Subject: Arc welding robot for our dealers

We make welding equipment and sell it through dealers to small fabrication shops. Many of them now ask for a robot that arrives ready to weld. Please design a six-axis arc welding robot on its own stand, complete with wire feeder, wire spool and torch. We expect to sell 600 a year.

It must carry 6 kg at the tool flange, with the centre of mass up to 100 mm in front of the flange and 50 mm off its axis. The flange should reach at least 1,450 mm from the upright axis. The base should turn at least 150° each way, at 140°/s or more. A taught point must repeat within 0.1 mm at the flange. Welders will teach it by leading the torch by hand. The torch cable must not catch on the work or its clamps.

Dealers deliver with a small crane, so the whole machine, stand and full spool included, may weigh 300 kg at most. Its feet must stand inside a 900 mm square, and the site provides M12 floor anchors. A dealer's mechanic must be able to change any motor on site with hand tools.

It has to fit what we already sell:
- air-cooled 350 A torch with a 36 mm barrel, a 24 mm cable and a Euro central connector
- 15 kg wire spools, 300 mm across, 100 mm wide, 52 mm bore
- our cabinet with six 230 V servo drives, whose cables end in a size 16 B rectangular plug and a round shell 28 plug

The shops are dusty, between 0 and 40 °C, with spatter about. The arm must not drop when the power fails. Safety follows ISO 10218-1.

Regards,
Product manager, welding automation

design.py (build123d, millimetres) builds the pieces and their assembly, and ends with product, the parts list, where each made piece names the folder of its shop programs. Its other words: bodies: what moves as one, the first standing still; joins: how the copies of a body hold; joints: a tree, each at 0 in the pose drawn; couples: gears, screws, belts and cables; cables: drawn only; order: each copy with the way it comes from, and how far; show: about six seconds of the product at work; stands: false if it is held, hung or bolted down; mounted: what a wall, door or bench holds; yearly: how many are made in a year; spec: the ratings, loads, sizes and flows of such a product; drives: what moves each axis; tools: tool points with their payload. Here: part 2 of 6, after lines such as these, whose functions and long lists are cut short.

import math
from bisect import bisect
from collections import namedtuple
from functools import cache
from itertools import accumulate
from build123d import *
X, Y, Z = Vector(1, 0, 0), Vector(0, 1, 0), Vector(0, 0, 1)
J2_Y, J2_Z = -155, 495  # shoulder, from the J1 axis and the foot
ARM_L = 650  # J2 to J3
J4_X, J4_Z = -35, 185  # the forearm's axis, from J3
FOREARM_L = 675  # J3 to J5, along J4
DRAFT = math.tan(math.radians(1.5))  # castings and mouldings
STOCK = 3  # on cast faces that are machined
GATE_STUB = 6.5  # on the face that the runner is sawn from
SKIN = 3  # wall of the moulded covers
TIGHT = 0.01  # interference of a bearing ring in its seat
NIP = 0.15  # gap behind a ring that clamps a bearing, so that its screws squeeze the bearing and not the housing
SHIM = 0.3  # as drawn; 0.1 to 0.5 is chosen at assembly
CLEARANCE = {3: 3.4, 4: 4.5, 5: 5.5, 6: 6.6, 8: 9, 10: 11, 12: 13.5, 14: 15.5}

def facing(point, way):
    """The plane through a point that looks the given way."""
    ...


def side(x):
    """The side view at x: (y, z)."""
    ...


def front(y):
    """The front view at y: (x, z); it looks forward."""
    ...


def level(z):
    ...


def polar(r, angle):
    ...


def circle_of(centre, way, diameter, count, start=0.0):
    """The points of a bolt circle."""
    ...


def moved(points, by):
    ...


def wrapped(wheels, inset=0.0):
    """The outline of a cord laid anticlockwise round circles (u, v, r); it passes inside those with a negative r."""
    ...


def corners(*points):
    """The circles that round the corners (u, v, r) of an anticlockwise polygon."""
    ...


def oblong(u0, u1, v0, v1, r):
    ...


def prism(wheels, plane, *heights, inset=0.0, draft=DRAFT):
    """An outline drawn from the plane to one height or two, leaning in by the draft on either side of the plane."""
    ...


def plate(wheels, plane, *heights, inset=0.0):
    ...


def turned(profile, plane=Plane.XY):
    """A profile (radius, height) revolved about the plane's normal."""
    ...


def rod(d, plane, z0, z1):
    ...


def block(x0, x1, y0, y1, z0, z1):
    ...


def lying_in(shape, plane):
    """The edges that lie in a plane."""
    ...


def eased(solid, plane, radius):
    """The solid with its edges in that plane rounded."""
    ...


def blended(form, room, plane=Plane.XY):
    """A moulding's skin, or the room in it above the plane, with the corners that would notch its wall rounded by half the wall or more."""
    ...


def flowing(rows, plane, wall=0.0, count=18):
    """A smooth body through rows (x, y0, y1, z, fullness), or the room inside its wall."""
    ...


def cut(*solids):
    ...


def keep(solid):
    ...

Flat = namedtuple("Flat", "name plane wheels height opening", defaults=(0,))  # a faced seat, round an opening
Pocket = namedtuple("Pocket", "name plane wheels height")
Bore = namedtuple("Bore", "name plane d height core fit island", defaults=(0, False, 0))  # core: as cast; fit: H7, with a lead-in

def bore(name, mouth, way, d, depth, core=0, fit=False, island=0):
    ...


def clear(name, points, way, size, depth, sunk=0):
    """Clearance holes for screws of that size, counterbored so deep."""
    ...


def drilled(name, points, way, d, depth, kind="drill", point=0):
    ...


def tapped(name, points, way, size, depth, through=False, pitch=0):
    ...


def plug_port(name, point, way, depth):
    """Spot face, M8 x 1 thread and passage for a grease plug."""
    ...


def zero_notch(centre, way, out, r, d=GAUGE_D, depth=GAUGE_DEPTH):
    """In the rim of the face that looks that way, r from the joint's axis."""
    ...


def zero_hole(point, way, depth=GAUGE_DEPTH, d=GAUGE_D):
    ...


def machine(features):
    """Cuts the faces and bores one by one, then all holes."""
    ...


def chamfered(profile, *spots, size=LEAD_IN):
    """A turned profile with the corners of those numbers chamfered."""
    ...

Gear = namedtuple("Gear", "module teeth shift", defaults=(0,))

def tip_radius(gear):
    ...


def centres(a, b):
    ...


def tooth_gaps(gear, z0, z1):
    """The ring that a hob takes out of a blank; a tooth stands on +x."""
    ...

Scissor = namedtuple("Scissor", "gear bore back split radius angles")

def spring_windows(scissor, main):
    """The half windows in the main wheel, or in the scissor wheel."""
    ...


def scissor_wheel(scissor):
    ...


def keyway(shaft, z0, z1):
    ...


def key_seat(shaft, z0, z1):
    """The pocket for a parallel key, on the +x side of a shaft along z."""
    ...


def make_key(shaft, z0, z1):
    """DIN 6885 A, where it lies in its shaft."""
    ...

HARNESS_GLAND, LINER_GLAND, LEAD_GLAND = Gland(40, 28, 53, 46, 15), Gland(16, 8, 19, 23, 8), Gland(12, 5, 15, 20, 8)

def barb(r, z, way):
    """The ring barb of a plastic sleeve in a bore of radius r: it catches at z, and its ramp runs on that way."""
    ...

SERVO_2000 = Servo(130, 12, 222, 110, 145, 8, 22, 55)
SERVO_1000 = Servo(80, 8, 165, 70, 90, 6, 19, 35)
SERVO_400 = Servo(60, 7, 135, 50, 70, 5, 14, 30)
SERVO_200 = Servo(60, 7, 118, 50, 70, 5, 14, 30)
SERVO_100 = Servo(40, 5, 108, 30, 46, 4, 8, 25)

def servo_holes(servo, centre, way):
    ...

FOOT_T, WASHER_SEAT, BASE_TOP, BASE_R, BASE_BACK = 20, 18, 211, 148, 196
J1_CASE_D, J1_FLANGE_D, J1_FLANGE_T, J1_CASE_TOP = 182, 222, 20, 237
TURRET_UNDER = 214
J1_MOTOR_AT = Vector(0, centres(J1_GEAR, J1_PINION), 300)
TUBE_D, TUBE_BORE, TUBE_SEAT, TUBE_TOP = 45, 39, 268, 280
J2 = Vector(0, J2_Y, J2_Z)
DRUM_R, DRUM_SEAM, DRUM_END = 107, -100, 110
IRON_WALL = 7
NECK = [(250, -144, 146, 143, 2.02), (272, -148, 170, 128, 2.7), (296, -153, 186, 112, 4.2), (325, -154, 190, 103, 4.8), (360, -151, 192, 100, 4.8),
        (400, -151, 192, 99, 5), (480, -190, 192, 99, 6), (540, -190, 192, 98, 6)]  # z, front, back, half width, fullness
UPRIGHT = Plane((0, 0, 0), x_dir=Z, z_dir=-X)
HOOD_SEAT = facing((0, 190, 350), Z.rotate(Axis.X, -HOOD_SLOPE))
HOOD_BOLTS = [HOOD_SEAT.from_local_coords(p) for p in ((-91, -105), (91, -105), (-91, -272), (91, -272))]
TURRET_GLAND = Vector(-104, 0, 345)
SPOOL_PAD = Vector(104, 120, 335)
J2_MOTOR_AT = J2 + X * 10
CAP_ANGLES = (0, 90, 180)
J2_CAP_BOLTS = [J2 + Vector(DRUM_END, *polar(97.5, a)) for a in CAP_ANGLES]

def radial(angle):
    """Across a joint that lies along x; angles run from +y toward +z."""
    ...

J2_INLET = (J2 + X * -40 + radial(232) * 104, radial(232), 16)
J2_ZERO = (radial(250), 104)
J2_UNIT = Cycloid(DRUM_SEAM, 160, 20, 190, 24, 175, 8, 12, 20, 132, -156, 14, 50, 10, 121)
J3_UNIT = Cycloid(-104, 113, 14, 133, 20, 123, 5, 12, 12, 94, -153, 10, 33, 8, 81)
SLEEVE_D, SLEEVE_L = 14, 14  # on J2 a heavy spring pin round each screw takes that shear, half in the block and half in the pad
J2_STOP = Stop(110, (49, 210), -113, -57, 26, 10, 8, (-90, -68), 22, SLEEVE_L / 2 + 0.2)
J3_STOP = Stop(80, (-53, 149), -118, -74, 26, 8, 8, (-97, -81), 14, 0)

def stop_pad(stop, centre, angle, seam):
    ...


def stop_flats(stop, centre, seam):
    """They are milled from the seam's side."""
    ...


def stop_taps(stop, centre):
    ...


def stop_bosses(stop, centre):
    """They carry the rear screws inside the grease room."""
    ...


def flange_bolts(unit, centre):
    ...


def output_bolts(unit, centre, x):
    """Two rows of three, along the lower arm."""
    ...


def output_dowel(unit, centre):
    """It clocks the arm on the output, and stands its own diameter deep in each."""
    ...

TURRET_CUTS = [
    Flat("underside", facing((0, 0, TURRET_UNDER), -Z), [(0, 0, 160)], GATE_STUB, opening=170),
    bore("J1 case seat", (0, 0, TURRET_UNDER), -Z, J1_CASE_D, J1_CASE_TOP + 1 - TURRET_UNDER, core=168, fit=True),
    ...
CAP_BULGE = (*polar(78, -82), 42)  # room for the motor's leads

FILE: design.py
@cache
def turret_body():
    low = TURRET_UNDER - STOCK
    with BuildPart() as turret:
        add(flowing(NECK, UPRIGHT))
        split(bisect_by=HOOD_SEAT.offset(STOCK), keep=Keep.BOTTOM)
        add(turned([(0, low - 2), (BASE_R, low), (BASE_R, 255, 8), (126, 273), (0, 277)]))
        add(prism([(J2_Y, J2_Z, DRUM_R + 0.5)], side(0), DRUM_SEAM - STOCK, DRUM_END + STOCK))
        add(prism([(J2_Y + CAP_BULGE[0], J2_Z + CAP_BULGE[1], CAP_BULGE[2] + 3)], side(0), DRUM_END + STOCK))
        add(prism([(TURRET_GLAND.Y, TURRET_GLAND.Z, 49)], side(-80), TURRET_GLAND.X - STOCK + 80))
        add(prism(oblong(SPOOL_PAD.Y - 37, SPOOL_PAD.Y + 37, SPOOL_PAD.Z - 29, SPOOL_PAD.Z + 29, 12), side(70), SPOOL_PAD.X + STOCK - 70))
        add(prism(corners((-155, low + 1, 2), (-140, low + 1, 2), (-140, 276, 2), (-155, 273, 4)), side(0), -15, 15))  # zero mark and plug boss
        add(prism(oblong(140, 161, 253, 274, 3), side(0), -11, 11))  # boss of the rear plug
    return turret.part


@cache
def turret_skin():
    with BuildPart() as turret:
        add(turret_body())
        add([stop_pad(J2_STOP, J2, angle, DRUM_SEAM) for angle in J2_STOP.angles])
    return turret.part


@cache
def turret_underside():
    """The gear room, and the groove round it that the J1 stop pin runs in."""
    with BuildPart() as room:
        add(turned([(116, 195), (140, 195), (140, 250), (122, 266), (116, 266)]))
        cut(block(-14, 14, -150, -100, 200, 270), block(-10, 10, 120, 150, 248, 270), rod(70, facing(J1_MOTOR_AT, Z), -70, -20))
        add(turned([(0, 190), (140, 196), (140, 206), (88, 206), (88, J1_CASE_TOP - 1), (81, J1_CASE_TOP + 3), (80, 266, 3), (0, 266)]))
    return room.part


@cache
def turret_room():
    """The hollow under the hood, the J2 motor's room and the reducer's grease room."""
    axis, end = facing(J2, X), DRUM_END + STOCK
    with BuildPart() as room:
        add(flowing(NECK, UPRIGHT, IRON_WALL))
        split(bisect_by=HOOD_SEAT.offset(-14), keep=Keep.BOTTOM)
        keep(block(-150, 150, -250, 250, 275, 530))
        add(eased(eased(prism(corners((-6, 330, 14), (172, 330, 14), (172, 410, 14), (-6, 560, 14)), side(0), -81, 81), side(81), 8), side(-81), 8))
        cut(rod(2 * DRUM_R - 2, axis, -120, J2_MOTOR_AT.X + STOCK))
        cut(rod(124, facing(J1_MOTOR_AT, Z), -40, STOCK), *[rod(32, facing(p, Z), -40, STOCK) for p in servo_holes(SERVO_2000, J1_MOTOR_AT, Z)], rod(62, Plane.XY, 270, TUBE_TOP))
        cut(rod(98, facing(TURRET_GLAND, X), -5, 16), plate(oblong(-35, 35, -27, 27, 12), facing(SPOOL_PAD, X), -20, 5))
        add(rod(92, facing(J1_MOTOR_AT, Z), -24, 10))
        add(prism([(TURRET_GLAND.Y, TURRET_GLAND.Z, 31)], side(-80), -50))
        with BuildPart():
            add(turned([(0, -135), (75, -135), (77, -103), (77, -72), (98, -66, 6), (98, -12, 8), (50, -12), (50, J2_MOTOR_AT.X + STOCK), (98, J2_MOTOR_AT.X + STOCK, 5),
                        (97.5, end), (95, 145), (0, 145)], axis))
            add(prism([(J2_Y + CAP_BULGE[0], J2_Z + CAP_BULGE[1], CAP_BULGE[2] - 6)], side(30), 112))
            cut(*[rod(14, facing(p, X), -DRUM_END, 40) for p in J2_CAP_BOLTS], *stop_bosses(J2_STOP, J2), rod(18, facing(*J2_INLET[:2]), -11, 0))
    return room.part


def make_turret():
    with BuildPart() as turret:
        add(turret_skin())
        cut(turret_underside())
        cut(turret_room())
        machine(TURRET_CUTS)
    return turret.part


GLAND_SIZE, HARNESS_D = HARNESS_GLAND.size, HARNESS_GLAND.cable
GLAND_PLATE = chamfered([(GLAND_SIZE / 2, 0), (47, 0), (47, 8), (GLAND_SIZE / 2, 8)], 2, size=1)
GLAND_PLATE_HOLES = [clear("screws", circle_of((0, 0, 8), Z, 80, 4, 45), Z, 4, 8)]


def make_gland_plate():
    with BuildPart() as disc:
        add(turned(GLAND_PLATE))
        machine(GLAND_PLATE_HOLES)
    return disc.part


def stop_block_holes(stop):
    return [clear("screws", [(x, 0, stop.thick) for x in stop.holes], Z, stop.screw, stop.thick),
            *[bore("sleeve seat", (x, 0, 0), -Z, SLEEVE_D, stop.sunk, fit=True) for x in stop.holes if stop.sunk]]


def stop_block_outline(stop):
    return oblong(stop.x0, stop.x1, -stop.width / 2, stop.width / 2, 2)


def stop_block(stop):
    with BuildPart() as bar:
        add(plate(stop_block_outline(stop), Plane.XY, stop.thick))
        machine(stop_block_holes(stop))
    return bar.part


def make_j2_stop_block():
    return stop_block(J2_STOP)


def make_j3_stop_block():
    return stop_block(J3_STOP)


# ---------------------------------------------------------------- J2 and J3 cycloidal reducers
def output_taps(unit):
    return [tapped("arm bolts", output_bolts(unit, (0, 0, 0), unit.face), -X, unit.bolt, 1.8 * unit.bolt)]


def make_cycloid_case(unit):
    r, seam, end, inner = unit.pilot / 2, unit.seam, unit.seam + unit.inset, unit.output / 2 + 0.05
    with BuildPart() as case:
        add(turned(chamfered([(inner, end), (r, end), (r, seam + 7.8), (r - 1.6, seam + 7.8), (r - 1.6, seam + 5), (r, seam + 5), (r, seam), (unit.flange / 2, seam),
                              (unit.flange / 2, seam - unit.thick), (r, seam - unit.thick), (r, unit.face + 6), (inner, unit.face + 6),
                              (inner, seam - unit.thick - 4), (inner + 4, seam - unit.thick), (inner + 4, seam), (inner, seam + 4)], 1, 10, size=1), side(0)))
        machine([clear("flange screws", moved(flange_bolts(unit, (0, 0, 0)), -X * unit.thick), -X, unit.screw, unit.thick)])
    return case.part


def make_cycloid_output(unit):
    r, seam, end = unit.output / 2, unit.seam, unit.seam + unit.inset
    with BuildPart() as carrier:
        add(turned(chamfered([(0, unit.face), (r, unit.face), (r, seam - unit.thick - 3.9), (r + 4, seam - unit.thick + 0.1), (r + 4, seam - 0.1), (r, seam + 3.9), (r, end),
                              (10.05, end), (10.05, unit.face + 8), (0, unit.face + 8)], 1), side(0)))
        machine([*output_taps(unit), drilled("dowel", [output_dowel(unit, (0, 0, 0))], -X, unit.dowel, unit.dowel)])
    return carrier.part


def make_cycloid_input(unit, servo, motor_x):
    """The input gear, in the motor's coordinates: its sleeve sits on the keyed shaft, and its teeth mesh inside the unit."""
    tip, neck = motor_x - unit.face - 9, servo.reach + 3
    with BuildPart() as gear:
        add(turned([(servo.shaft / 2, 5), (servo.shaft / 2 + 7, 5), (servo.shaft / 2 + 7, neck), (10, neck), (10, tip - 1), (9, tip), (0, tip), (0, servo.reach), (servo.shaft / 2, servo.reach)]))
        cut(keyway(servo.shaft, 5, servo.reach))
    return gear.part


# ---------------------------------------------------------------- moulded hood and motor caps
HOOD_TOP, HOOD_DRAFT = 592, 0.035
HOOD_PLAN = corners((-88, -30, 24), (88, -30, 24), (88, 181, 42), (-88, 181, 42))
HOOD_RIM = corners((-97, -294, 8), (97, -294, 8), (97, -2, 66), (-97, -2, 66))
HOOD_HOLES = [clear("hood screws", moved(HOOD_BOLTS, HOOD_SEAT.z_dir * SKIN), HOOD_SEAT.z_dir, 4, SKIN)]


def hood_form(wall):
    top = HOOD_TOP - wall
    inset = wall + (top - 340) * HOOD_DRAFT
    return Solid.make_loft([level(340) * wrapped(HOOD_PLAN, wall), level(top - 11 + 0.4 * wall) * wrapped(HOOD_PLAN, inset - 0.4), level(top) * wrapped(HOOD_PLAN, inset + 10 - 0.4 * wall)], ruled=True)


@cache
def hood_skin():
    with BuildPart() as hood:
        add(hood_form(0))
        split(bisect_by=HOOD_SEAT, keep=Keep.TOP)
        add(Solid.make_loft([HOOD_SEAT * wrapped(HOOD_RIM), Pos(Z * SKIN / HOOD_SEAT.z_dir.Z) * (HOOD_SEAT * wrapped(HOOD_RIM, 0.3))], ruled=True))
    return blended(hood.part, False)


def hood_room():
    return blended(hood_form(SKIN), True, HOOD_SEAT)


def make_motor_hood():
    with BuildPart() as hood:
        add(hood_skin())
        cut(hood_room())
        machine(HOOD_HOLES)
    return hood.part


# A cap stands on z = 0; its screws lie at the foot of three flutes.
Cap = namedtuple("Cap", "r length nose bolt_r bulge")
J2_CAP = Cap(104.5, 135, (24, 22), 97.5, CAP_BULGE)
J3_CAP = Cap(76, 110, (9, 9), 69.5, None)


def cap_flutes(cap, grow):
    return [prism([(*polar(cap.bolt_r, a), 5 + grow), (*polar(cap.r + 20, a), 6 + grow)], level(SKIN - 2 * grow), cap.length + 10, draft=-0.02) for a in CAP_ANGLES]


def cap_form(cap, wall):
    r, top, slant = cap.r - wall, cap.length - wall, 0.4 * wall
    shoulder = cap.length - cap.nose[1] - slant
    lean = r - shoulder * DRAFT
    with BuildPart() as form:
        add(turned([(0, -wall), (r, -wall), (lean, shoulder, 8 - wall), (lean - cap.nose[0] + slant, top, 8 - wall), (0, top)]))
        if cap.bulge:
            add(eased(prism([cap.bulge], level(-wall), top + wall - 4, inset=wall), level(top - 4), 12 - wall))
        cut(*cap_flutes(cap, wall))
    return blended(form.part, wall > 0, level(1 - SKIN))


def cap_holes(cap):
    return [clear("cap screws", [(*polar(cap.bolt_r, a), SKIN) for a in CAP_ANGLES], Z, 4, SKIN)]


def motor_cap(cap):
    with BuildPart() as shell:
        add(cap_form(cap, 0))
        cut(cap_form(cap, SKIN))
        machine(cap_holes(cap))
    return shell.part


def make_j2_motor_cap():
    return motor_cap(J2_CAP)


def make_j3_motor_cap():
    return motor_cap(J3_CAP)


# ---------------------------------------------------------------- lower arm
J3 = Vector(0, 0, ARM_L)
ARM_PARTING, ARM_WAIST, ARM_WAIST_Z, ARM_SWEEP = -170, 53, 400, 1000
ARM_OUTLINE = [(0, 0, 107), (ARM_WAIST + ARM_SWEEP, ARM_WAIST_Z, -ARM_SWEEP), (0, ARM_L, 78), (-ARM_WAIST - ARM_SWEEP, ARM_WAIST_Z, -ARM_SWEEP)]
ARM_BACK = ((-202, -120), (-249, 320), (-188, 740))  # the bow of the outer face, (x, z)
ARM_BELLY = ((-120, 612), (-160, 350), (-115, 62))  # and of the inner one
SPINE, ARM_CHANNEL, RELIEF = [(0, 205, 24), (0, 465, 21)], [(0, 170, 38), (0, 520, 24)], 4  # raised on the outer face, and sunk in the inner one
ARM_POCKETS = [([(0, 0, 82), (0, 84, 32)], -181), ([(0, ARM_L, 56), (0, 588, 28)], -171)]
ARM_BOSSES = [(-241, y, 160) for y in (-30, 30)] + [(-232, y, 508) for y in (-26, 26)]
ARM_SPARE_BOLTS = [Vector(-236, y, 122) for y in (-32, 32)] + [Vector(-222, y, 548) for y in (-30, 30)]
J2_BOLTS, J3_BOLTS = output_bolts(J2_UNIT, (0, 0, 0), -178), output_bolts(J3_UNIT, J3, -168)
# Hardened washers (bore, outside, thickness) keep the arm bolts' 85 and 35 kN under 220 MPa on the casting; friction then holds 3800 and 1000 N m
J2_WASHER, J3_WASHER = (15, 28, 2.5), (10.5, 18, 1.6)
ARM_CLIPS = [Vector(ARM_POCKETS[0][1], -18, 70), Vector(ARM_POCKETS[1][1], -18, 597)]  # the harness is clamped on the floor of each pocket
ARM_CLIP_TURNS = (0, 20)  # the upper clip aims the harness back, so that its loop winds round J3 and bends on 3.5 diameters or more
ARM_EARTH = Vector(ARM_POCKETS[0][1], 40, 56)  # the arm has no motor to earth it
J3_ZERO = (radial(0), 75.5)
# The lugs that meet the stop blocks: centre, angle, two radii, seam, width, length. J2's runs back over the thin rim onto the hub's floor
ARM_LUGS = [(Vector(0, 0, 0), 297, 103, 118, DRUM_SEAM, 26, 42), (J3, 48, 74, 87, J3_UNIT.seam, 16, 22)]
ARM_CUTS = [
    Flat("shoulder rim", facing((DRUM_SEAM - 1, 0, 0), X), [(0, 0, 122)], STOCK + 1, opening=188),
    Bore("floor of the shoulder", side(J2_UNIT.face + 4), 150, STOCK),
    Bore("room for the J2 reducer", side(J2_UNIT.face + 4), 166, 20, core=152),
    bore("J2 output seat", (J2_UNIT.face + 4, 0, 0), X, J2_UNIT.output, 4, fit=True),
    Flat("elbow rim", facing(J3 + X * (J3_UNIT.seam - 1), X), [(0, 0, 92)], STOCK + 1, opening=130),
    Bore("room for the J3 flange", facing(J3 + X * (J3_UNIT.seam - 27), X), 137, 27, core=112),
    Bore("floor of the elbow", facing(J3 + X * (J3_UNIT.face + 4), X), 104, STOCK),
    Bore("room for the J3 reducer", facing(J3 + X * (J3_UNIT.face + 4), X), 117, 19, core=104),
    bore("J3 output seat", J3 + X * (J3_UNIT.face + 4), X, J3_UNIT.output, 4, fit=True),
    *[drilled("dowel", [output_dowel(unit, centre)], X, unit.dowel + 0.1, unit.dowel + 1, "ream") for unit, centre in ((J2_UNIT, (0, 0, 0)), (J3_UNIT, J3))],
    zero_notch(X * (DRUM_SEAM - 1), X, *J2_ZERO),
    zero_notch(J3 + X * (J3_UNIT.seam - 1), X, *J3_ZERO),
    clear("J2 bolts", moved(J2_BOLTS, -X * 6), -X, 14, 30, sunk=6)._replace(counterbore=J2_WASHER[1] + 1),
    clear("J3 bolts", moved(J3_BOLTS, -X * 6), -X, 10, 23, sunk=6)._replace(counterbore=J3_WASHER[1] + 1),
    *[Bore("screw seat", facing(p, -X), 12, 8) for p in ARM_SPARE_BOLTS],
    tapped("dress pack screws", ARM_SPARE_BOLTS, -X, 5, 12, through=True),
    tapped("accessory bosses", [Vector(p) - X * 5 for p in ARM_BOSSES], -X, 6, 14, through=True),
    tapped("harness clip screws", ARM_CLIPS, -X, 6, 12),
    tapped("earth screw", [ARM_EARTH], -X, 5, 12),
    Pocket("gate", facing(X * (ARM_PARTING + 14), -X), oblong(-28, 28, 106, 130, 11), 56),  # the runner's stub is milled off
]


def arm_bow(back=0.0, belly=0.0):
    """The arm seen from the front, with its two faces moved in by so much."""
    outer, inner = [(x + back, z) for x, z in ARM_BACK], [(x - belly, z) for x, z in ARM_BELLY]
    with BuildPart() as bow:
        with BuildSketch(front(0)):
            with BuildLine():
                ThreePointArc(*outer)
                Polyline(outer[2], (inner[0][0], outer[2][1]), inner[0])
                ThreePointArc(*inner)
                Polyline(inner[2], (inner[2][0], outer[0][1]), outer[0])
            make_face()
        extrude(amount=130, both=True)
    return bow.part


@cache
def arm_body():
    parting = side(ARM_PARTING)
    with BuildPart() as arm:
        add(prism(ARM_OUTLINE, parting, -95, 70))
        keep(arm_bow())
        fillet(arm.faces().sort_by(Axis.X)[0].edges(), 14)
        fillet([e for e in arm.edges() if min((e @ t).X for t in (0, 0.5, 1)) > ARM_PARTING + 2 and not (e.geom_type == GeomType.LINE and abs((e % 0).Y) > 0.99)], 5)
        with BuildPart():  # the raised spine
            add(prism(SPINE, side(-225), -35, draft=0.3, inset=-6))
            keep(arm_bow(back=-RELIEF))
        with BuildPart(mode=Mode.SUBTRACT):  # the channel in the inner face
            add(prism(ARM_CHANNEL, side(-110), -60, draft=0.15, inset=-4))
            cut(arm_bow(belly=RELIEF))
        add([prism([(y, z, 18)], side(x + 8), -13, draft=0.15) for x, y, z in ARM_BOSSES])
        add(prism([(0, 0, 104.6)], side(-150), DRUM_SEAM - 1 + STOCK + 150, draft=0.019))
        add(prism([(0, ARM_L, 75.6)], side(-150), J3_UNIT.seam - 1 + STOCK + 150, draft=0.019))
    return arm.part


@cache
def arm_skin():
    with BuildPart() as arm:
        add(arm_body())
        for centre, angle, r0, r1, seam, width, length in ARM_LUGS:
            add(prism(oblong(seam - length, seam + 1, -width / 2, width / 2, 2), facing(centre + radial(angle) * r1, radial(angle)), r0 - r1 - 2, draft=-0.1))
    return arm.part


@cache
def arm_room():
    """The two pockets and the harness's way between them."""
    with BuildPart() as room:
        add(prism(ARM_OUTLINE, side(ARM_PARTING), -95, 70, inset=IRON_WALL))
        keep(arm_bow(IRON_WALL, IRON_WALL))
        keep(block(-270, -90, -120, 120, 106, 574))
        with BuildPart(mode=Mode.SUBTRACT):  # the wall follows the channel and the spine
            add(prism(ARM_CHANNEL, side(-110), -70, draft=0.15, inset=-9))
            cut(arm_bow(belly=IRON_WALL + RELIEF - 0.5))
        with BuildPart():
            add(prism(SPINE, side(-225), -35, draft=0.3, inset=-2))
            keep(arm_bow(back=IRON_WALL - RELIEF))
        cut(*[rod(14, facing(p, X), -10, 11) for p in ARM_SPARE_BOLTS])
        for outline, floor in ARM_POCKETS:
            add(eased(prism(outline, side(floor), -95, draft=0.01), side(floor), 5))
    return room.part


def arm_wells():
    """The wells that the reducers stand in."""
    return [turned([(0, -149), (80, -149), (81, -136), (97, -134, 4), (98, -95), (0, -95)], side(0)),
            turned([(0, -146), (55, -146), (56, -128), (65, -127), (66, -98), (0, -98)], facing(J3, X))]


def make_lower_arm():
    with BuildPart() as arm:
        add(arm_skin())
        cut(arm_room(), *arm_wells())
        machine(ARM_CUTS)
    return arm.part


# ---------------------------------------------------------------- elbow
J4 = Vector(J4_X, 0, J4_Z)
HUB_R, HUB_END, ALU_WALL = 77, 28, 6
BARREL_FRONT, BARREL_BACK, BULKHEAD = -255, -87, (-207, -193)
BARREL = [(J4_X, J4_Z, 72), (J4_X, J4_Z + 24, 70)]
ELBOW_NECK = [(0, 0, HUB_R), (-60, 122, -46), (-128, 170, 20), (-200, 170, 20), (-232, 121, 20)]
NECK_BACK, NECK_EDGE, NECK_BLEND = -73, 13, 9  # its face on the arm's side; the radii of its edges, and where it runs into the barrel
NECK_FLANK = facing((HUB_END - 1, 0, -25), X.rotate(Axis.Y, -6))  # it leans in from the hub, and passes under the barrel
SIDE_X, SIDE_Y, SIDE_Z = -200, (-240, -90), (105, 252)  # the side cover's seat
SIDE_OUTLINE = oblong(*SIDE_Y, *SIDE_Z, 30)
SIDE_BOLTS = [Vector(SIDE_X, y, z) for y, z in ((-156, 247), (-235, 224), (-95, 224), (-130, 110), (-208, 110))]
ELBOW_GLAND = Vector(SIDE_X - 25, -145, 152)
REAR_OUTLINE = [(J4_X, J4_Z, 69), (J4_X, J4_Z + 24, 67), (J4_X - 112, J4_Z + 40, 22), (J4_X - 112, J4_Z - 46, 22)]
REAR_BOLTS = [J4 + Vector(x, BARREL_BACK, z) for x, z in ((64, 0), (0, 86), (-124, 52), (-124, -58), (0, -64))]
J3_MOTOR_AT = Vector(-45, 0, 0)
J3_CAP_BOLTS = [Vector(HUB_END, *polar(J3_CAP.bolt_r, a)) for a in CAP_ANGLES]
FEEDER_PAD_Z = 95
FEEDER_PAD_BOLTS = [Vector(x, y, FEEDER_PAD_Z) for x in (-48, 8) for y in (-16, 22)]
TOP_PAD_Z = J4_Z + 105
ELBOW_CLIP = Vector(J4_X - 20, -124, TOP_PAD_Z)
J4_WHEEL, J4_PINION, J4_GEARBOX = Gear(1.25, 69), Gear(1.25, 35), 25
J4_DRIVE = Vector(-centres(J4_WHEEL, J4_PINION), BULKHEAD[1], 0)  # from the forearm's axis
GEARBOX_L, GEARBOX_EARS = 70, [(u, v) for u in (-16, 16) for v in (-38, 38)]
GEARBOX_BOLTS = [J4 + J4_DRIVE + Vector(u, 0, v) for u, v in GEARBOX_EARS]
J4_RING_BOLTS = circle_of(J4 + Y * BARREL_FRONT, -Y, 118, 6)
# Inlet and outlet of J3, behind the reducer's spigot and O-ring, and of J4
J4_INLET = (Vector(-85, -218, 104), -Z, 56)
ELBOW_PLUGS = [(Vector(-73, 0, -75), -Z, 14), (Vector(-73, 75, 0), Y, 14), J4_INLET, (J4 + Vector(0, -226, 92), Z, 46)]
ELBOW_CUTS = [
    Flat("J3 flange seat", facing(X * J3_UNIT.seam, -X), [(0, 0, 86)], STOCK + 1, opening=104),
    bore("J3 reducer seat", X * J3_UNIT.seam, -X, J3_UNIT.pilot, 16, core=104, fit=True),
    tapped("J3 flange screws", flange_bolts(J3_UNIT, (0, 0, 0)), -X, 5, 13),
    zero_notch(X * J3_UNIT.seam, -X, *J3_ZERO),
    Flat("side cover seat", facing(X * SIDE_X, -X), oblong(SIDE_Y[0] - 9, SIDE_Y[1] + 9, -SIDE_Z[1] - 9, -SIDE_Z[0] + 9, 5), STOCK + 1),
    tapped("side cover screws", SIDE_BOLTS, -X, 4, 9),
    Flat("cap seat", facing(X * HUB_END, X), [(0, 0, 80)], 10, opening=124),
    Bore("J3 motor seat", facing(J3_MOTOR_AT, X), 118, STOCK + 2, core=62),
    bore("J3 motor pilot", J3_MOTOR_AT, X, SERVO_1000.pilot, 5, core=62, fit=True),
    tapped("J3 motor screws", servo_holes(SERVO_1000, J3_MOTOR_AT, X), X, 6, 13.5),
    tapped("cap screws", J3_CAP_BOLTS, X, 4, 10),
    Flat("ring seat", front(BARREL_FRONT), [(u, v, r + 2) for u, v, r in BARREL], GATE_STUB + 5),
    bore("J4 bearing seat", J4 + Y * BARREL_FRONT, -Y, 100, 10, core=84, fit=True),
    bore("way for the wheel", J4 + Y * (BARREL_FRONT + 10), -Y, 92, 8, core=84),
    tapped("ring screws", J4_RING_BOLTS, -Y, 5, 12),
    Flat("rear cover seat", facing(Y * BARREL_BACK, Y), [(u, -v, r + 4) for u, v, r in REAR_OUTLINE[::-1]], STOCK + 4),
    Pocket("gearbox seat", facing(J4 + J4_DRIVE, Y), oblong(-32, 32, -46, 46, 11), STOCK + 1),
    Bore("seal face", facing(J4 + Y * BULKHEAD[1], Y), 78, STOCK + 1, core=46),
    bore("rear seal seat", J4 + Y * BULKHEAD[1], Y, 72, 8, core=46, fit=True),
    bore("shaft hole", J4 + Y * (BULKHEAD[1] - 8), Y, 56, 7, core=46),
    bore("gearbox pilot", J4 + J4_DRIVE, Y, 50, 15, core=42, fit=True),
    tapped("gearbox screws", GEARBOX_BOLTS, Y, 5, 9.5),
    tapped("rear cover screws", REAR_BOLTS, Y, 4, 9),
    Flat("feeder pad", level(FEEDER_PAD_Z), oblong(-68, 32, -34, 46, 3), STOCK + 2),
    tapped("feeder bracket screws", FEEDER_PAD_BOLTS, Z, 8, 14),
    Flat("top pad", level(TOP_PAD_Z), oblong(J4_X - 34, J4_X + 26, -200, -85, 3), STOCK),
    tapped("clip screw", [ELBOW_CLIP], Z, 4, 9),
    *stop_flats(J3_STOP, (0, 0, 0), J3_UNIT.seam),
    *stop_taps(J3_STOP, (0, 0, 0)),
    *[cut_ for point, way, depth in ELBOW_PLUGS for cut_ in plug_port("grease plug", point, way, depth)],
]


def motor_box(wall):
    """It tapers from the barrel to the side cover."""
    ends = [(J4_X - 2, oblong(-254, -84, J4_Z - 84.5, J4_Z + 88, 26)), (SIDE_X - STOCK, oblong(SIDE_Y[0] - 3, SIDE_Y[1] + 1.5, SIDE_Z[0] - 1, SIDE_Z[1] + 3, 31))]
    return Solid.make_loft([side(x) * wrapped(outline, wall) for x, outline in ends], ruled=True)


def elbow_neck(wall):
    """From the hub up to the barrel, or the room in it."""
    back, flank = side(NECK_BACK + wall), NECK_FLANK.offset(-wall)
    neck = prism(ELBOW_NECK, side(J4_X), NECK_BACK + wall - J4_X, 80, inset=wall).split(flank, Keep.BOTTOM)
    return neck.fillet(NECK_EDGE - wall, lying_in(neck, back) + lying_in(neck, flank))


@cache
def elbow_body():
    parting = side(J4_X)
    with BuildPart() as elbow:
        add(plate(BARREL, front(0), 70, 290))
        add(elbow_neck(0))
        fillet(elbow.edges(Select.NEW), NECK_BLEND)
        keep(prism(oblong(BARREL_FRONT - 5, 100, -100, 300, 2), parting, -80, 80))
        cut(prism(oblong(BARREL_BACK + 5, 0, 105, 300, 2), parting, -80, 80, draft=-DRAFT))
        add(motor_box(0))
        add(prism([(0, 0, HUB_R + 1.5)], parting, J3_UNIT.seam - STOCK - J4_X, BARREL[0][2]))  # as cast, the hub stands level with the barrel
        add(prism(oblong(-28, 38, 50, FEEDER_PAD_Z + STOCK, 4), parting, -26, 56))
        add(prism(oblong(-195, -92, 250, TOP_PAD_Z + 2, 2), parting, -30, 22))
    return elbow.part


@cache
def elbow_skin():
    with BuildPart() as elbow:
        add(elbow_body())
        add([stop_pad(J3_STOP, (0, 0, 0), angle, J3_UNIT.seam) for angle in J3_STOP.angles])
    return elbow.part


@cache
def elbow_room():
    """The motor rooms, the gear room and the openings to them."""
    drive, axis = J4 + J4_DRIVE, facing(J4, Y)
    with BuildPart() as room:
        add(plate(BARREL, front(0), 200, 97, inset=ALU_WALL + 0.5))
        add(motor_box(ALU_WALL + 1) & block(SIDE_X + 13, 0, -260, -97, 0, 300))
        add(elbow_neck(ALU_WALL + 1))
        cut(plate([(J4_X, J4_Z, 68), (drive.X, J4_Z, 52)], front(0), 270, -BULKHEAD[1] - STOCK), block(J4_X, 40, -270, BULKHEAD[1] + STOCK - 1, J4_Z - 45, 300))
        cut(plate([(J4_X, J4_Z, 67.5), (J4_X, J4_Z + 24, 65)], front(0), 270, -BULKHEAD[1] - STOCK))  # the gear room's wall runs over its top too
        cut(plate(oblong(-9, 9, -9, 40, 8), facing(*J4_INLET[:2]), -J4_INLET[2], 0))
        cut(rod(148, side(0), -110, J3_MOTOR_AT.X + STOCK), block(-62, 24, -30, 40, 62, 100))
        add(plate(SIDE_OUTLINE, side(SIDE_X), -30, 14, inset=12))
        add(plate(REAR_OUTLINE, front(BARREL_BACK), -25, 14, inset=11.5))
        add(turned([(0, -130), (52, -130), (52, -84), (66, -84, 5), (66, -63, 5), (31, -63), (31, J3_MOTOR_AT.X + STOCK), (63, J3_MOTOR_AT.X + STOCK, 4), (63, 60), (0, 60)], side(0))
            .cut(*stop_bosses(J3_STOP, (0, 0, 0))))
        add(eased(plate([(J4_X, J4_Z, 49), (drive.X, J4_Z, 28)], front(0), 239, -BULKHEAD[0]), front(BULKHEAD[0]), 3))
        add(eased(plate([(J4_X, J4_Z, 61), (J4_X, J4_Z + 20, 59)], front(0), 236, -BULKHEAD[0]), front(BULKHEAD[0]), 3))
        add([rod(84, axis, -285, -230), rod(46, axis, -215, -180), rod(42, facing(drive, Y), -22, 13)])
    return room.part


def make_elbow_housing():
    with BuildPart() as elbow:
        add(elbow_skin())
        cut(elbow_room())
        machine(ELBOW_CUTS)
    return elbow.part


# ---------------------------------------------------------------- moulded covers of the elbow
def dish(outline, plane, inset, depth, edge, wall):
    """The raised part of a cover, or the room in it."""
    return eased(prism(outline, plane.offset(-wall), depth, inset=inset + wall), plane.offset(depth - wall), edge - wall)


def reliefs(points, plane, flange, grow):
    """Room for the screw heads beside a cover's wall."""
    return [prism([(*tuple(plane.to_local_coords(p))[:2], 4.6 + grow)], plane.offset(flange - 2 * grow), 40, draft=-DRAFT) for p in points]


SIDE_SEAT = Plane((SIDE_X, 0, 0), x_dir=Y, z_dir=-X)
SIDE_HOLES = [clear("screws", moved(SIDE_BOLTS, -X * SKIN), -X, 4, SKIN), drilled("gland", [ELBOW_GLAND], -X, GLAND_SIZE + 0.5, SKIN)]


def side_cover_form(wall):
    outline = oblong(*SIDE_Y, -SIDE_Z[1], -SIDE_Z[0], 30)
    with BuildPart() as form:
        add(dish(outline, SIDE_SEAT, 10, SIDE_X - ELBOW_GLAND.X, 10, wall))
        if not wall:
            add(prism(outline, SIDE_SEAT, SKIN))
    return blended(form.part, wall > 0, SIDE_SEAT)


def make_elbow_side_cover():
    with BuildPart() as cover:
        add(side_cover_form(0))
        cut(side_cover_form(SKIN))
        machine(SIDE_HOLES)
    return cover.part


REAR_SEAT = facing(Y * BARREL_BACK, Y)
CONDUIT_END = J4 + Y * (BARREL_BACK + 20)
SENSOR_GLAND = CONDUIT_END + Z * 56
REAR_HOLES = [clear("screws", moved(REAR_BOLTS, Y * SKIN), Y, 4, SKIN), drilled("conduit", [CONDUIT_END], Y, GLAND_SIZE + 0.5, SKIN),
              drilled("sensor lead", [SENSOR_GLAND], Y, LEAD_GLAND.size + 0.5, SKIN)]


def rear_cover_form(wall):
    outline, x = [(u, -v, r) for u, v, r in REAR_OUTLINE[::-1]], J4_X + J4_DRIVE.X
    with BuildPart() as form:
        add(dish(outline, REAR_SEAT, 10, 20, 7, wall))
        add(dish(oblong(x - 52, x + 37.5, -J4_Z - 40, -J4_Z + 40, 12), REAR_SEAT, 0, 108, 7, wall))  # over the J4 motor
        if not wall:
            add(prism(outline, REAR_SEAT, SKIN))
    return blended(form.part, wall > 0, REAR_SEAT)


def make_elbow_rear_cover():
    with BuildPart() as cover:
        add(rear_cover_form(0))
        cut(rear_cover_form(SKIN))
        machine(REAR_HOLES)
    return cover.part


# Turned pieces of J4 lie along z, which points forward from the J3 axis.
RING_T, J4_FACE, J4_BEARING, J4_TEETH = 20, 280, (245, 258), (224.5, 237)
J4_HUB, J4_ZERO_R = 220, 60

J4_SCISSOR = Scissor(J4_WHEEL, 64, J4_HUB + 0.1, J4_TEETH[0], 36.6, range(18, 360, 36))  # 25 N m; forearm, wrist, torch and 6 kg more at the flange ask 22.5 at most
RING_BACK, RING_GROOVE = 255 + NIP, 256.5  # the O-ring lies round the bearing, squeezed by a quarter
J4_RING = chamfered([(52.7, RING_BACK), (67, RING_BACK), (67, 255 + RING_T), (50, 255 + RING_T), (50, 264), (44, 264), (44, J4_BEARING[1]), (50, J4_BEARING[1]), (50, RING_GROOVE),
                     (52.7, RING_GROOVE)], 2, 3, 8)
J4_RING_HOLES = [clear("screws", circle_of((0, 0, 255 + RING_T), Z, 118, 6), Z, 5, RING_T, sunk=6), zero_hole((0, -J4_ZERO_R, 255 + RING_T), Z)]
J4_SHAFT = chamfered([(22, 188), (25, 188), (25, 208), (27.5, 208), (27.5, 217), (26, 217), (26, 220.5), (30, 220.5), (30, 245.3), (35, 245.3), (35, J4_BEARING[1]),
                      (41, J4_BEARING[1]), (41, 259), (42.5, 259), (42.5, J4_FACE), (22.7, J4_FACE), (22.7, J4_FACE - 5), (22, J4_FACE - 5)], 0, 1, 3, 7, 9, 14, 15)
J4_KEY = (225, 245)
J4_PCD = 62
J4_PIN = Vector(J4_PCD / 2, 0, J4_FACE)
J4_SHAFT_CUTS = [key_seat(60, *J4_KEY), tapped("fork screws", circle_of((0, 0, J4_FACE), Z, J4_PCD, 8, 22.5), Z, 6, 15), drilled("dowel", [J4_PIN], Z, 5, 8, "ream")]
# The lock nut clamps the wheel by its hub, and leaves the scissor wheel 0.1 of end play.
J4_WHEEL_BLANK = chamfered([(30, J4_HUB), (J4_SCISSOR.bore / 2 - 0.02, J4_HUB), (J4_SCISSOR.bore / 2 - 0.02, J4_TEETH[0]), (tip_radius(J4_WHEEL), J4_TEETH[0]), (tip_radius(J4_WHEEL), J4_TEETH[1]),
                            (40, J4_TEETH[1]), (40, J4_BEARING[0]), (30, J4_BEARING[0])], 0, 1, 7, size=0.3)
# The pinion slides onto the gearbox's keyed shaft, right in front of the bearing in its nose: 94 MPa of bending at the drive's peak.
# Retaining compound fills the fit, so that the key has no play: 900 mm2 at 20 MPa hold 145 N m.
GEARBOX_SHAFT, GEARBOX_NOSE = 16, 25
J4_PINION_Z, J4_PINION_BORE = (J4_HUB + BULKHEAD[1] - 0.5, J4_TEETH[1] + BULKHEAD[1] + 0.5), GEARBOX_SHAFT + 0.04
J4_PINION_BLANK = chamfered([(J4_PINION_BORE / 2, J4_PINION_Z[0]), (tip_radius(J4_PINION), J4_PINION_Z[0]), (tip_radius(J4_PINION), J4_PINION_Z[1]), (J4_PINION_BORE / 2, J4_PINION_Z[1])], 0, 2, 3)
SUN_SCREW_Z = 14 - GEARBOX_L  # the motor's keyed shaft slides into the gearbox's hub, and a set screw holds it
SUN_TAP = [tapped("set screw", [(-12, 0, SUN_SCREW_Z)], -X, 5, 5.5, through=True)]
# The torch cable runs through J4 in a tube of its own, which the conduit's fitting holds; the wrist motors' leads lie greased between this tube and the liner
GUIDE_D, GUIDE_WALL, GUIDE_Z, LINER_BORE = 28, 1.5, (59, 295), 40.8
GEARBOX_TAPS = [tapped("motor screws", servo_holes(SERVO_400, (0, 0, -GEARBOX_L), -Z), -Z, 5, 11)]
J4_LINER = chamfered([(LINER_BORE / 2, 184), (25, 184), (25, 188), (21.95, 188), *barb(22, J4_FACE - 4.8, 1), (LINER_BORE / 2, J4_FACE - 0.2)], 0, 1, size=1)


def make_j4_ring():
    with BuildPart() as ring:
        add(turned(J4_RING))
        machine(J4_RING_HOLES)
    return ring.part


def make_j4_shaft():
    with BuildPart() as shaft:
        add(turned(J4_SHAFT))
        machine(J4_SHAFT_CUTS)
    return shaft.part


def make_j4_wheel():
    with BuildPart() as wheel:
        add(turned(J4_WHEEL_BLANK))
        cut(tooth_gaps(J4_WHEEL, *J4_TEETH), keyway(60, J4_HUB, J4_BEARING[0]))
        machine(spring_windows(J4_SCISSOR, True))
    return wheel.part


def make_j4_scissor_wheel():
    return scissor_wheel(J4_SCISSOR)


def make_j4_pinion():
    with BuildPart() as pinion:
        add(turned(J4_PINION_BLANK))
        cut(tooth_gaps(J4_PINION, *J4_PINION_Z), keyway(GEARBOX_SHAFT, *J4_PINION_Z))
    return pinion.part


def make_j4_liner():
    with BuildPart() as liner:
        add(turned(J4_LINER))
    return liner.part


def make_j4_guide_tube():
    with BuildPart() as tube:
        with BuildSketch(level(GUIDE_Z[0])):
            Circle(GUIDE_D / 2)
            Circle(GUIDE_D / 2 - GUIDE_WALL, mode=Mode.SUBTRACT)
        extrude(amount=GUIDE_Z[1] - GUIDE_Z[0])
    return tube.part


def make_j4_lock_nut():
    """DIN 981 KM 11."""
    with BuildPart() as nut:
        add(turned([(27.5, 0), (33.5, 0), (37.5, 3), (37.5, 11), (27.5, 11)]))
        with PolarLocations(37.5, 4):
            Box(6, 7, 30, mode=Mode.SUBTRACT)
    return nut.part


def make_gearbox_case():
    """A two-stage planetary gearbox of the 60 frame, with taper roller bearings in its nose; its face is z = 0."""
    with BuildPart() as case:
        add(plate(oblong(-30, 30, -44, 44, 10), Plane.XY, -8))
        add(turned(chamfered([(0, -GEARBOX_L), (29.5, -GEARBOX_L), (29.5, -1), (25, -1), (25, 13), (23, 14), (23, GEARBOX_NOSE), (0, GEARBOX_NOSE)], 6)))
        add(plate(oblong(-30, 30, -30, 30, 3), level(-GEARBOX_L), 16))
        cut(turned([(0, GEARBOX_NOSE), (GEARBOX_SHAFT / 2 + 0.03, GEARBOX_NOSE), (GEARBOX_SHAFT / 2 + 0.03, -10), (12.03, -10), (12.03, SUN_SCREW_Z + 6), (13, SUN_SCREW_Z + 6),
                    (13, 4 - GEARBOX_L), (25, 4 - GEARBOX_L), (25, -GEARBOX_L), (0, -GEARBOX_L)]))
        machine([clear("screws", [(u, v, 0) for u, v in GEARBOX_EARS], Z, 5, 8), *GEARBOX_TAPS, drilled("way for the key", [(-30, 0, SUN_SCREW_Z)], -X, 8, 20)])
    return case.part


def make_gearbox_output():
    with BuildPart() as shaft:
        add(turned(chamfered([(0, -24), (12, -24), (12, -10.1), (GEARBOX_SHAFT / 2, -10.1), (GEARBOX_SHAFT / 2, J4_PINION_Z[1]), (0, J4_PINION_Z[1])], 4)))
        add(make_key(GEARBOX_SHAFT, J4_PINION_Z[0] + 1, J4_PINION_Z[1] - 1))
    return shaft.part


def make_gearbox_input():
    with BuildPart() as sun:
        add(turned([(7, 5 - GEARBOX_L), (12, 5 - GEARBOX_L), (12, -24.5), (0, -24.5), (0, SERVO_400.reach - GEARBOX_L), (7, SERVO_400.reach - GEARBOX_L)]))
        cut(keyway(14, 5 - GEARBOX_L, SERVO_400.reach - GEARBOX_L))
        machine(SUN_TAP)
    return sun.part


# ---------------------------------------------------------------- forearm
J5 = Vector(0, -FOREARM_L, 0)
FORK = [(J5.Y, 0, 59), (-622, -48, -12), (-375, -381, -400), (-321, 37, 18), (-323, 100, 20), (-410, -330, 450), (-657, 72.2, -15)]
PRONG_IN, PRONG_FLOOR, PRONG_RIM, COVER_TOP, CROTCH = 63, 73, 90, 112, -535
ROOT, ROOT_WALL, TUNNEL, CEILING = -277, -292, 44, 38
COVER_BOLTS = [(-670, 54), (-505, 105), (-314, 112), (-311, 28), (-502, 4), (-663, -53)]
FORK_PAD_Z = 124
GROMMET, GROMMET_D, CEILING_T = Vector(0, -420, CEILING), 26, 5  # the motors' leads leave their chamber here

# Belts of 3 mm pitch. Each motor stands where its belt is taut.
BeltDrive = namedtuple("BeltDrive", "side servo small large teeth slope")
J5_BELT = BeltDrive(-1, SERVO_200, 40, 48, 259, 13.8)
J6_BELT = BeltDrive(1, SERVO_100, 18, 72, 190, 19.5)
BELT_PITCH, BELT_W, BELT_PLANE, PITCH_LINE, MOTOR_PLATE_T, SLOT = 3, 9, 100, 0.38, 5, 2


def pitch_radius(teeth):
    return teeth * BELT_PITCH / 2 / math.pi


def belt_span(belt):
    free, step = (belt.teeth - (belt.small + belt.large) / 2) * BELT_PITCH, pitch_radius(belt.large) - pitch_radius(belt.small)
    return (free + math.sqrt(free ** 2 - 8 * step ** 2)) / 4


def motor_seat(belt):
    """The prong's floor at a wrist motor; its x runs along the belt."""
    return Plane(J5 + radial(belt.slope) * belt_span(belt) + X * belt.side * PRONG_FLOOR, x_dir=radial(belt.slope), z_dir=X * belt.side)


def plate_bolts(belt):
    half = belt.servo.flange / 2
    return [Vector(u * (half + 11), v * (half - 12)) for u in (-1, 1) for v in (-1, 1)]


def plate_outline(belt, grow=0):
    half = belt.servo.flange / 2
    return oblong(-half - 18 - grow, half + 18 + grow, -half - grow / 3, half + grow / 3, 6 + grow / 3)


def upright_window(belt, grow):
    """The motor stands square in the arm, whatever the slope of its belt."""
    centre, half = motor_seat(belt).origin, belt.servo.flange / 2 + grow
    return oblong(centre.Y - half - SLOT, centre.Y + half + SLOT, centre.Z - half, centre.Z + half, 6)


def plate_seat(belt):
    seat = motor_seat(belt)
    return facing(seat.origin, seat.z_dir)


def prong_cuts(belt):
    s, seat = belt.side, plate_seat(belt)
    rim = facing(X * s * PRONG_RIM, X * s)
    return [Flat("cover seat", rim, oblong(-742, -295, *sorted((-66 * s, 128 * s)), 5), STOCK + 1),
            tapped("cover screws", [(s * PRONG_RIM, y, z) for y, z in COVER_BOLTS], X * s, 4, 9),
            Pocket("motor plate seat", seat, plate_outline(belt, 3), PRONG_RIM - PRONG_FLOOR),
            tapped("motor plate screws", [seat.from_local_coords(p) for p in plate_bolts(belt)], X * s, 4, 9, through=True)]


EYE_PAD_R, EYE_R, EYE_CORNER, EYE_DEPTH = 50, 62, 11, 73  # the wrist's cheeks run between the prongs' eyes, whose inner faces are cast with a pad and milled


def eye_faces(s):
    """From above (1) or below (-1), each half way."""
    ends = sorted((s * (J5.Y - EYE_R - EYE_CORNER), s * (J5.Y + EYE_PAD_R + 1 + EYE_CORNER)))
    outlines = [oblong(*sorted((u * PRONG_IN, u * (PRONG_IN - 2 * EYE_CORNER - 1))), *ends, EYE_CORNER) for u in (-1, 1)]
    return [Pocket("inner face of the eye", facing(Z * -s, Z * s), outline, EYE_DEPTH) for outline in outlines]


CARRIER_BOLTS = circle_of(J5 - X * PRONG_FLOOR, -X, 86, 6)
SLEEVE_BOLTS = circle_of(J5 + X * PRONG_FLOOR, X, 55, 4, 45)
FORK_BOLTS = circle_of(Y * ROOT_WALL, -Y, J4_PCD, 8, 22.5)
J5_ZERO_R, J5_ZERO_ANGLE, J5_ZERO_D = 60, -70, 8  # in the wrist; at zero the flange looks forward
FORK_CUTS = [
    Flat("root face", facing(Y * ROOT, Y), [(0, 0, 63)], GATE_STUB),
    bore("shaft seat", Y * ROOT, Y, 85, ROOT + J4_FACE, fit=True),
    bore("cable way", Y * -J4_FACE, Y, 44, 16),
    clear("fork screws", moved(FORK_BOLTS, Y * (-J4_FACE - ROOT_WALL)), Y, 6, -J4_FACE - ROOT_WALL + STOCK),
    drilled("dowel", [(J4_PCD / 2, -J4_FACE, 0)], Y, 5.05, 9, "ream"),
    zero_notch(Y * ROOT, Y, -Z, J4_ZERO_R, depth=ROOT - ROOT_WALL + 1),
    Pocket("seat of the fork screws", facing(Z * (CEILING - 1), -Z), oblong(-TUNNEL + 0.5, TUNNEL - 0.5, -ROOT_WALL, 26 - ROOT_WALL, 10.5), 98),
    *prong_cuts(J5_BELT),
    Bore("carrier face", facing(J5 - X * PRONG_FLOOR, -X), 98, PRONG_RIM - PRONG_FLOOR, core=68),
    bore("carrier seat", J5 - X * PRONG_FLOOR, -X, 76, 13, core=68, fit=True),
    tapped("carrier screws", CARRIER_BOLTS, -X, 4, 11, through=True),
    *prong_cuts(J6_BELT),
    Bore("sleeve face", facing(J5 + X * PRONG_FLOOR, X), 70, STOCK + 1, core=36),
    bore("sleeve seat", J5 + X * PRONG_FLOOR, X, 44, 13, core=36, fit=True),
    tapped("sleeve screws", SLEEVE_BOLTS, X, 4, 11, through=True),
    zero_notch(J5 + X * PRONG_RIM, X, radial(J5_ZERO_ANGLE - 90), J5_ZERO_R, J5_ZERO_D, PRONG_RIM - PRONG_IN + 1),
    Flat("top pad", level(FORK_PAD_Z), oblong(-46, 46, -484, -446, 3), STOCK + 1),
    *eye_faces(1),
    *eye_faces(-1),
]


@cache
def fork_skin():
    with BuildPart() as fork:
        add(prism(FORK, side(0), -PRONG_RIM - STOCK, PRONG_RIM + STOCK, inset=-2.6))
        add(turned([(0, -ROOT - STOCK - 1.6), (60, -ROOT - STOCK), (60, 312), (57, 480), (0, 482)], front(0)))
        add(prism(oblong(-478, -452, 105, FORK_PAD_Z + 2, 2), side(0), -40, 40))
    return fork.part


def fork_gap():
    """The space between the prongs, as cast."""
    with BuildPart() as gap:
        add(plate(corners((-PRONG_IN, -770, 2), (PRONG_IN, -770, 2), (PRONG_IN, CROTCH - 18, 12), (40, CROTCH, 6), (-40, CROTCH, 6), (-PRONG_IN, CROTCH - 18, 12)), Plane.XY, -100, 150))
        cut(*[rod(2 * EYE_PAD_R, facing(J5, X), s * (PRONG_IN - STOCK), s * PRONG_IN) for s in (-1, 1)])
    return gap.part


@cache
def fork_room():
    """The gap, the open tunnel for the torch cable, and the motor chamber."""
    tunnel = corners((-TUNNEL, -100, 2), (TUNNEL, -100, 2), (TUNNEL, CEILING, 8), (-TUNNEL, CEILING, 8))
    with BuildPart() as room:
        add(plate(FORK, side(0), 8 - PRONG_FLOOR, PRONG_FLOOR - 8, inset=4.5))
        keep(block(-70, 70, CROTCH + 7, -300, -60, 130))
        cut(plate(tunnel, front(0), 290, 550, inset=-CEILING_T))
        add([fork_gap(), plate(tunnel, front(0), STOCK - 1 - ROOT_WALL, 560), rod(GROMMET_D, facing(GROMMET, Z), -8, 12)])
        add(plate(corners((-302, -100, 2), (-302, -36, 10), (-400, -27, 200), (-500, -6, 2), (-500, -100, 2)), side(0), -62, 62))
    return room.part


def prong_pocket(belt):
    """The belt's room in a prong, and the holes through its floor."""
    s = belt.side
    with BuildPart() as pocket:
        add(prism(FORK, side(s * (PRONG_FLOOR + 2)), s * 50, inset=8, draft=-0.01))
        cut(*[rod(11, side(0).shift_origin((0, y, z)), s * 60, s * 100) for y, z in COVER_BOLTS])
        add(plate(upright_window(belt, 1.5), side(0), s * 60, s * 80))
        add(plate(upright_window(J6_BELT if s < 0 else J5_BELT, -4), side(0), s * 60, s * 80))
        add(rod(68 if s < 0 else 36, facing(J5, X), s * 55, s * 80))
    return pocket.part


def make_forearm():
    with BuildPart() as fork:
        add(fork_skin())
        cut(fork_room())
        cut(prong_pocket(J5_BELT), prong_pocket(J6_BELT))
        machine(FORK_CUTS)
    return fork.part


def grommet_hole(across, along):
    return Vector(4 * across, 4 * along)


def make_grommet():
    """With a hole for each of the four leads."""
    r, top = GROMMET_D / 2, CEILING_T
    with BuildPart() as grommet:
        add(turned([(0, -2.5), (r + 3, -2.5), (r + 3, 0), (r, 0), (r, top), (r + 2, top), (r - 0.5, top + 2.5), (0, top + 2.5)]))
        cut(*[rod(d, facing(grommet_hole(u, v), Z), -3, top + 3) for u, d in ((1, 6), (-1, 5)) for v in (1, -1)])
    return grommet.part


COVER_FLANGE = 4


def fork_cover_form(wall, s=1):
    seat = side(PRONG_RIM)
    with BuildPart() as form:
        add(dish(FORK, seat, 4, COVER_TOP - PRONG_RIM, 8, wall))
        cut(*reliefs([Vector(PRONG_RIM, y, z) for y, z in COVER_BOLTS], seat, COVER_FLANGE, wall))
        if not wall:
            add(prism(FORK, seat, COVER_FLANGE))
        if s < 0:
            mirror(about=Plane.YZ, mode=Mode.REPLACE)
    return form.part


def fork_cover_holes(s):
    return [drilled("screws", [(s * (PRONG_RIM + COVER_FLANGE), y, z) for y, z in COVER_BOLTS], X * s, 5, COVER_FLANGE)]  # wide, as the cover's length scatters


def fork_cover(s):
    with BuildPart() as cover:
        add(fork_cover_form(0, s))
        cut(fork_cover_form(SKIN, s))
        machine(fork_cover_holes(s))
    return cover.part


def make_left_belt_cover():
    return fork_cover(1)


def make_right_belt_cover():
    return fork_cover(-1)


def motor_plate_taps(belt):
    return [tapped("motor screws", servo_holes(belt.servo, (0, 0, MOTOR_PLATE_T), Z), Z, belt.servo.screw, MOTOR_PLATE_T, through=True)]


def motor_plate(belt):
    with BuildPart() as sheet:
        add(plate(plate_outline(belt), Plane.XY, MOTOR_PLATE_T))
        cut(rod(belt.servo.pilot + 0.3, Plane.XY, 0, MOTOR_PLATE_T))
        cut(*[plate([(p.X - SLOT, p.Y, 2.25), (p.X + SLOT, p.Y, 2.25)], Plane.XY, MOTOR_PLATE_T) for p in plate_bolts(belt)])
        machine(motor_plate_taps(belt))
    return sheet.part


def make_j5_motor_plate():
    return motor_plate(J5_BELT)


def make_j6_motor_plate():
    return motor_plate(J6_BELT)


@cache
def make_pulley(teeth, shaft, hub):
    """HTD 3M for a 9 mm belt, about the belt's middle. A motor's pulley has a hub with a set screw; the others have a nose, and a recess for the end screw."""
    r, half = pitch_radius(teeth) - PITCH_LINE, 5.15
    with BuildPart() as pulley:
        with BuildSketch():
            Circle(r)
            with PolarLocations(r, teeth):
                Rectangle(2.4, 1.8, mode=Mode.SUBTRACT)
        extrude(amount=half, both=True)
        add([rod(2 * r + 4.5, Plane.XY, s * half, s * (half + 1.2)) for s in (-1, 1)])
        add(rod(shaft + 10 if hub > 12 else 12.6, Plane.XY, -hub, -half))
        cut(rod(shaft, Plane.XY, -20, 20), keyway(shaft, -20, 20))
        cut(rod(4, facing((0, 0, 4 - hub), -X), 0, 20) if hub > 12 else rod(20, Plane.XY, 2, 10))
    return pulley.part


def timing_belt(belt):
    """It is drawn by its back, which lies on the pulleys' teeth."""
    wheels = [(0, 0, pitch_radius(belt.small) - PITCH_LINE), (-belt_span(belt), 0, pitch_radius(belt.large) - PITCH_LINE)]
    with BuildPart() as band:
        add(plate(wheels, Plane.XY, -BELT_W / 2, BELT_W / 2, inset=-1.25))
        cut(plate(wheels, Plane.XY, -BELT_W, BELT_W, inset=-0.01))
    return band.part


# ---------------------------------------------------------------- J5: strain wave set in the round cheek
# These pieces lie along z, which is the distance from the fork's middle.
SPLINE_SEAT, SPLINE_T, CUP_DEPTH, CUP_BOSS, WAVE_HUB, J5_RATIO = 71, 7.5, 21.3, 4.3, 4.7, 50
CUP_FACE, SPLINE_TOP, SHAFT_END = SPLINE_SEAT - CUP_DEPTH, SPLINE_SEAT + SPLINE_T, BELT_PLANE + 1.5
J5_BEARING, CAP_BEARING, PLUG_BEARING = 52, 85, 55
# Bearings 6800 and 686, sealed on both sides but for the lower one in the wrist. No ring is pressed through its balls: where a bearing is already tight on its shaft,
# its outer ring slides into an H7 seat, and the two pivots of J5 slide into their inner rings with retaining compound.
SEAT_R, CAP_SEAT_R, SMALL_SEAT_R, PIVOT_PLAY = (19 - TIGHT) / 2, 19 / 2, 13 / 2, 0.024
CARRIER_PIVOT, SLEEVE_PIVOT = 60 - PIVOT_PLAY, 30 - PIVOT_PLAY
SPLINE_BOLTS = circle_of((0, 0, SPLINE_SEAT), Z, 62, 12, 15)
CUP_BOLTS, CUP_SCREW = circle_of((0, 0, CUP_FACE), Z, 24, 8, 22.5), 5  # as size 20 cups have them; at 9 kN each they hold 130 N m
J5_CARRIER = chamfered([(27, J5_BEARING), (CARRIER_PIVOT / 2, J5_BEARING), (CARRIER_PIVOT / 2, 62), (32.5, 62), (32.5, PRONG_IN), (38, PRONG_IN), (38, PRONG_FLOOR), (48, PRONG_FLOOR), (48, 81),
                        (35, 81), (35, SPLINE_SEAT), (27, SPLINE_SEAT)], 1, 5, 8, 9, 11)
J5_CARRIER_HOLES = [clear("carrier screws", circle_of((0, 0, 81), Z, 86, 6), Z, 4, 8), tapped("spline screws", SPLINE_BOLTS, Z, 3, 5.5)]
J5_CAP = chamfered([(25, SPLINE_TOP), (34.98, SPLINE_TOP), (34.98, SPLINE_TOP + 4), (27, SPLINE_TOP + 4), (27, 87), (14, 87), (14, CAP_BEARING + 7), (8, CAP_BEARING + 7),
                    (8, CAP_BEARING + 5 + SHIM), (CAP_SEAT_R, CAP_BEARING + 5 + SHIM), (CAP_SEAT_R, 84), (25, 84)], 1, 4, 6, 10)
J5_CAP_HOLES = [clear("spline screws", moved(SPLINE_BOLTS, Z * (SPLINE_T + 4)), Z, 3, 4)]
J5_PLUG = chamfered([(0, CUP_FACE - 4), (7.99, CUP_FACE - 4), (7.99, CUP_FACE + CUP_BOSS), (16, CUP_FACE + CUP_BOSS), (16.8, CUP_FACE + CUP_BOSS + 0.8), (16.8, PLUG_BEARING + 5), (SMALL_SEAT_R, PLUG_BEARING + 5),
                     (SMALL_SEAT_R, PLUG_BEARING), (5, PLUG_BEARING), (5, PLUG_BEARING - 2), (0, PLUG_BEARING - 2)], 1, 5, 6)
J5_PLUG_HOLES = [clear("cup screws", moved(CUP_BOLTS, Z * (PLUG_BEARING + 5 - CUP_FACE)), Z, CUP_SCREW, 6)]
WAVE_TOP = SPLINE_TOP + WAVE_HUB
J5_SHAFT = chamfered([(0, PLUG_BEARING), (3, PLUG_BEARING), (3, PLUG_BEARING + 5), (4, PLUG_BEARING + 5), (4, 67), (4.5, 68), (4.5, SPLINE_SEAT - 1.1), (4.3, SPLINE_SEAT - 1.1),
                      (4.3, SPLINE_SEAT), (4.5, SPLINE_SEAT), (4.5, WAVE_TOP), (6.2, WAVE_TOP), (6.2, CAP_BEARING), (5, CAP_BEARING), (5, SHAFT_END), (0, SHAFT_END)], 1, 14)
PULLEY_KEY, WAVE_KEY = (BELT_PLANE - 7, BELT_PLANE), (SPLINE_SEAT + 1, SPLINE_SEAT + 10)
END_TAP = tapped("pulley screw", [(0, 0, SHAFT_END)], Z, 4, 10)
J5_SHAFT_CUTS = [key_seat(9, *WAVE_KEY), key_seat(10, *PULLEY_KEY), END_TAP]


def turned_piece(profile, features=()):
    with BuildPart() as piece:
        add(turned(profile))
        machine(features)
    return piece.part


def make_j5_carrier():
    return turned_piece(J5_CARRIER, J5_CARRIER_HOLES)


def make_j5_cap():
    return turned_piece(J5_CAP, J5_CAP_HOLES)


def make_j5_plug():
    return turned_piece(J5_PLUG, J5_PLUG_HOLES)


def make_j5_shaft():
    return turned_piece(J5_SHAFT, J5_SHAFT_CUTS)


def make_circular_spline():
    return turned_piece(chamfered([(25.45, SPLINE_SEAT), (35, SPLINE_SEAT), (35, SPLINE_TOP), (25.45, SPLINE_TOP)], 1, 2), [drilled("screws", moved(SPLINE_BOLTS, Z * SPLINE_T), Z, 3.5, SPLINE_T)])


def make_flexspline():
    cup = [(8, 0), (16, 0), (16, 0.3), (22.8, 0.3), (24.9, 2.4), (24.9, CUP_DEPTH - 0.6), (25.2, CUP_DEPTH), (25.2, CUP_DEPTH + SPLINE_T), (24.2, CUP_DEPTH + SPLINE_T), (24.2, 2.7),
           (22.5, 0.9), (16, 0.9), (16, CUP_BOSS), (8, CUP_BOSS)]
    return turned_piece([(r, CUP_FACE + z) for r, z in cup], [drilled("screws", moved(CUP_BOLTS, Z * CUP_BOSS), Z, CLEARANCE[CUP_SCREW], CUP_BOSS)])


WAVE_TAPS = [tapped("set screw", [(-10.45, 0, WAVE_TOP - 2.35)], -X, 3, 7, through=True)]  # one of the hub's two


def make_wave_generator():
    with BuildPart() as plug:
        add(turned([(4.5, SPLINE_SEAT), (24.15, SPLINE_SEAT), (24.15, SPLINE_TOP - 0.3), (10.45, SPLINE_TOP - 0.3), (10.45, WAVE_TOP), (4.5, WAVE_TOP)]))
        cut(keyway(9, SPLINE_SEAT, WAVE_TOP))
        machine(WAVE_TAPS)
    return plug.part


# ---------------------------------------------------------------- J6: bevel pair in the square cheek, spur pair in the housing
J6_PINION, J6_WHEEL, BEVEL_SMALL, BEVEL_LARGE = Gear(0.8, 15, 0.3), Gear(0.8, 87, -0.3), 16, 24
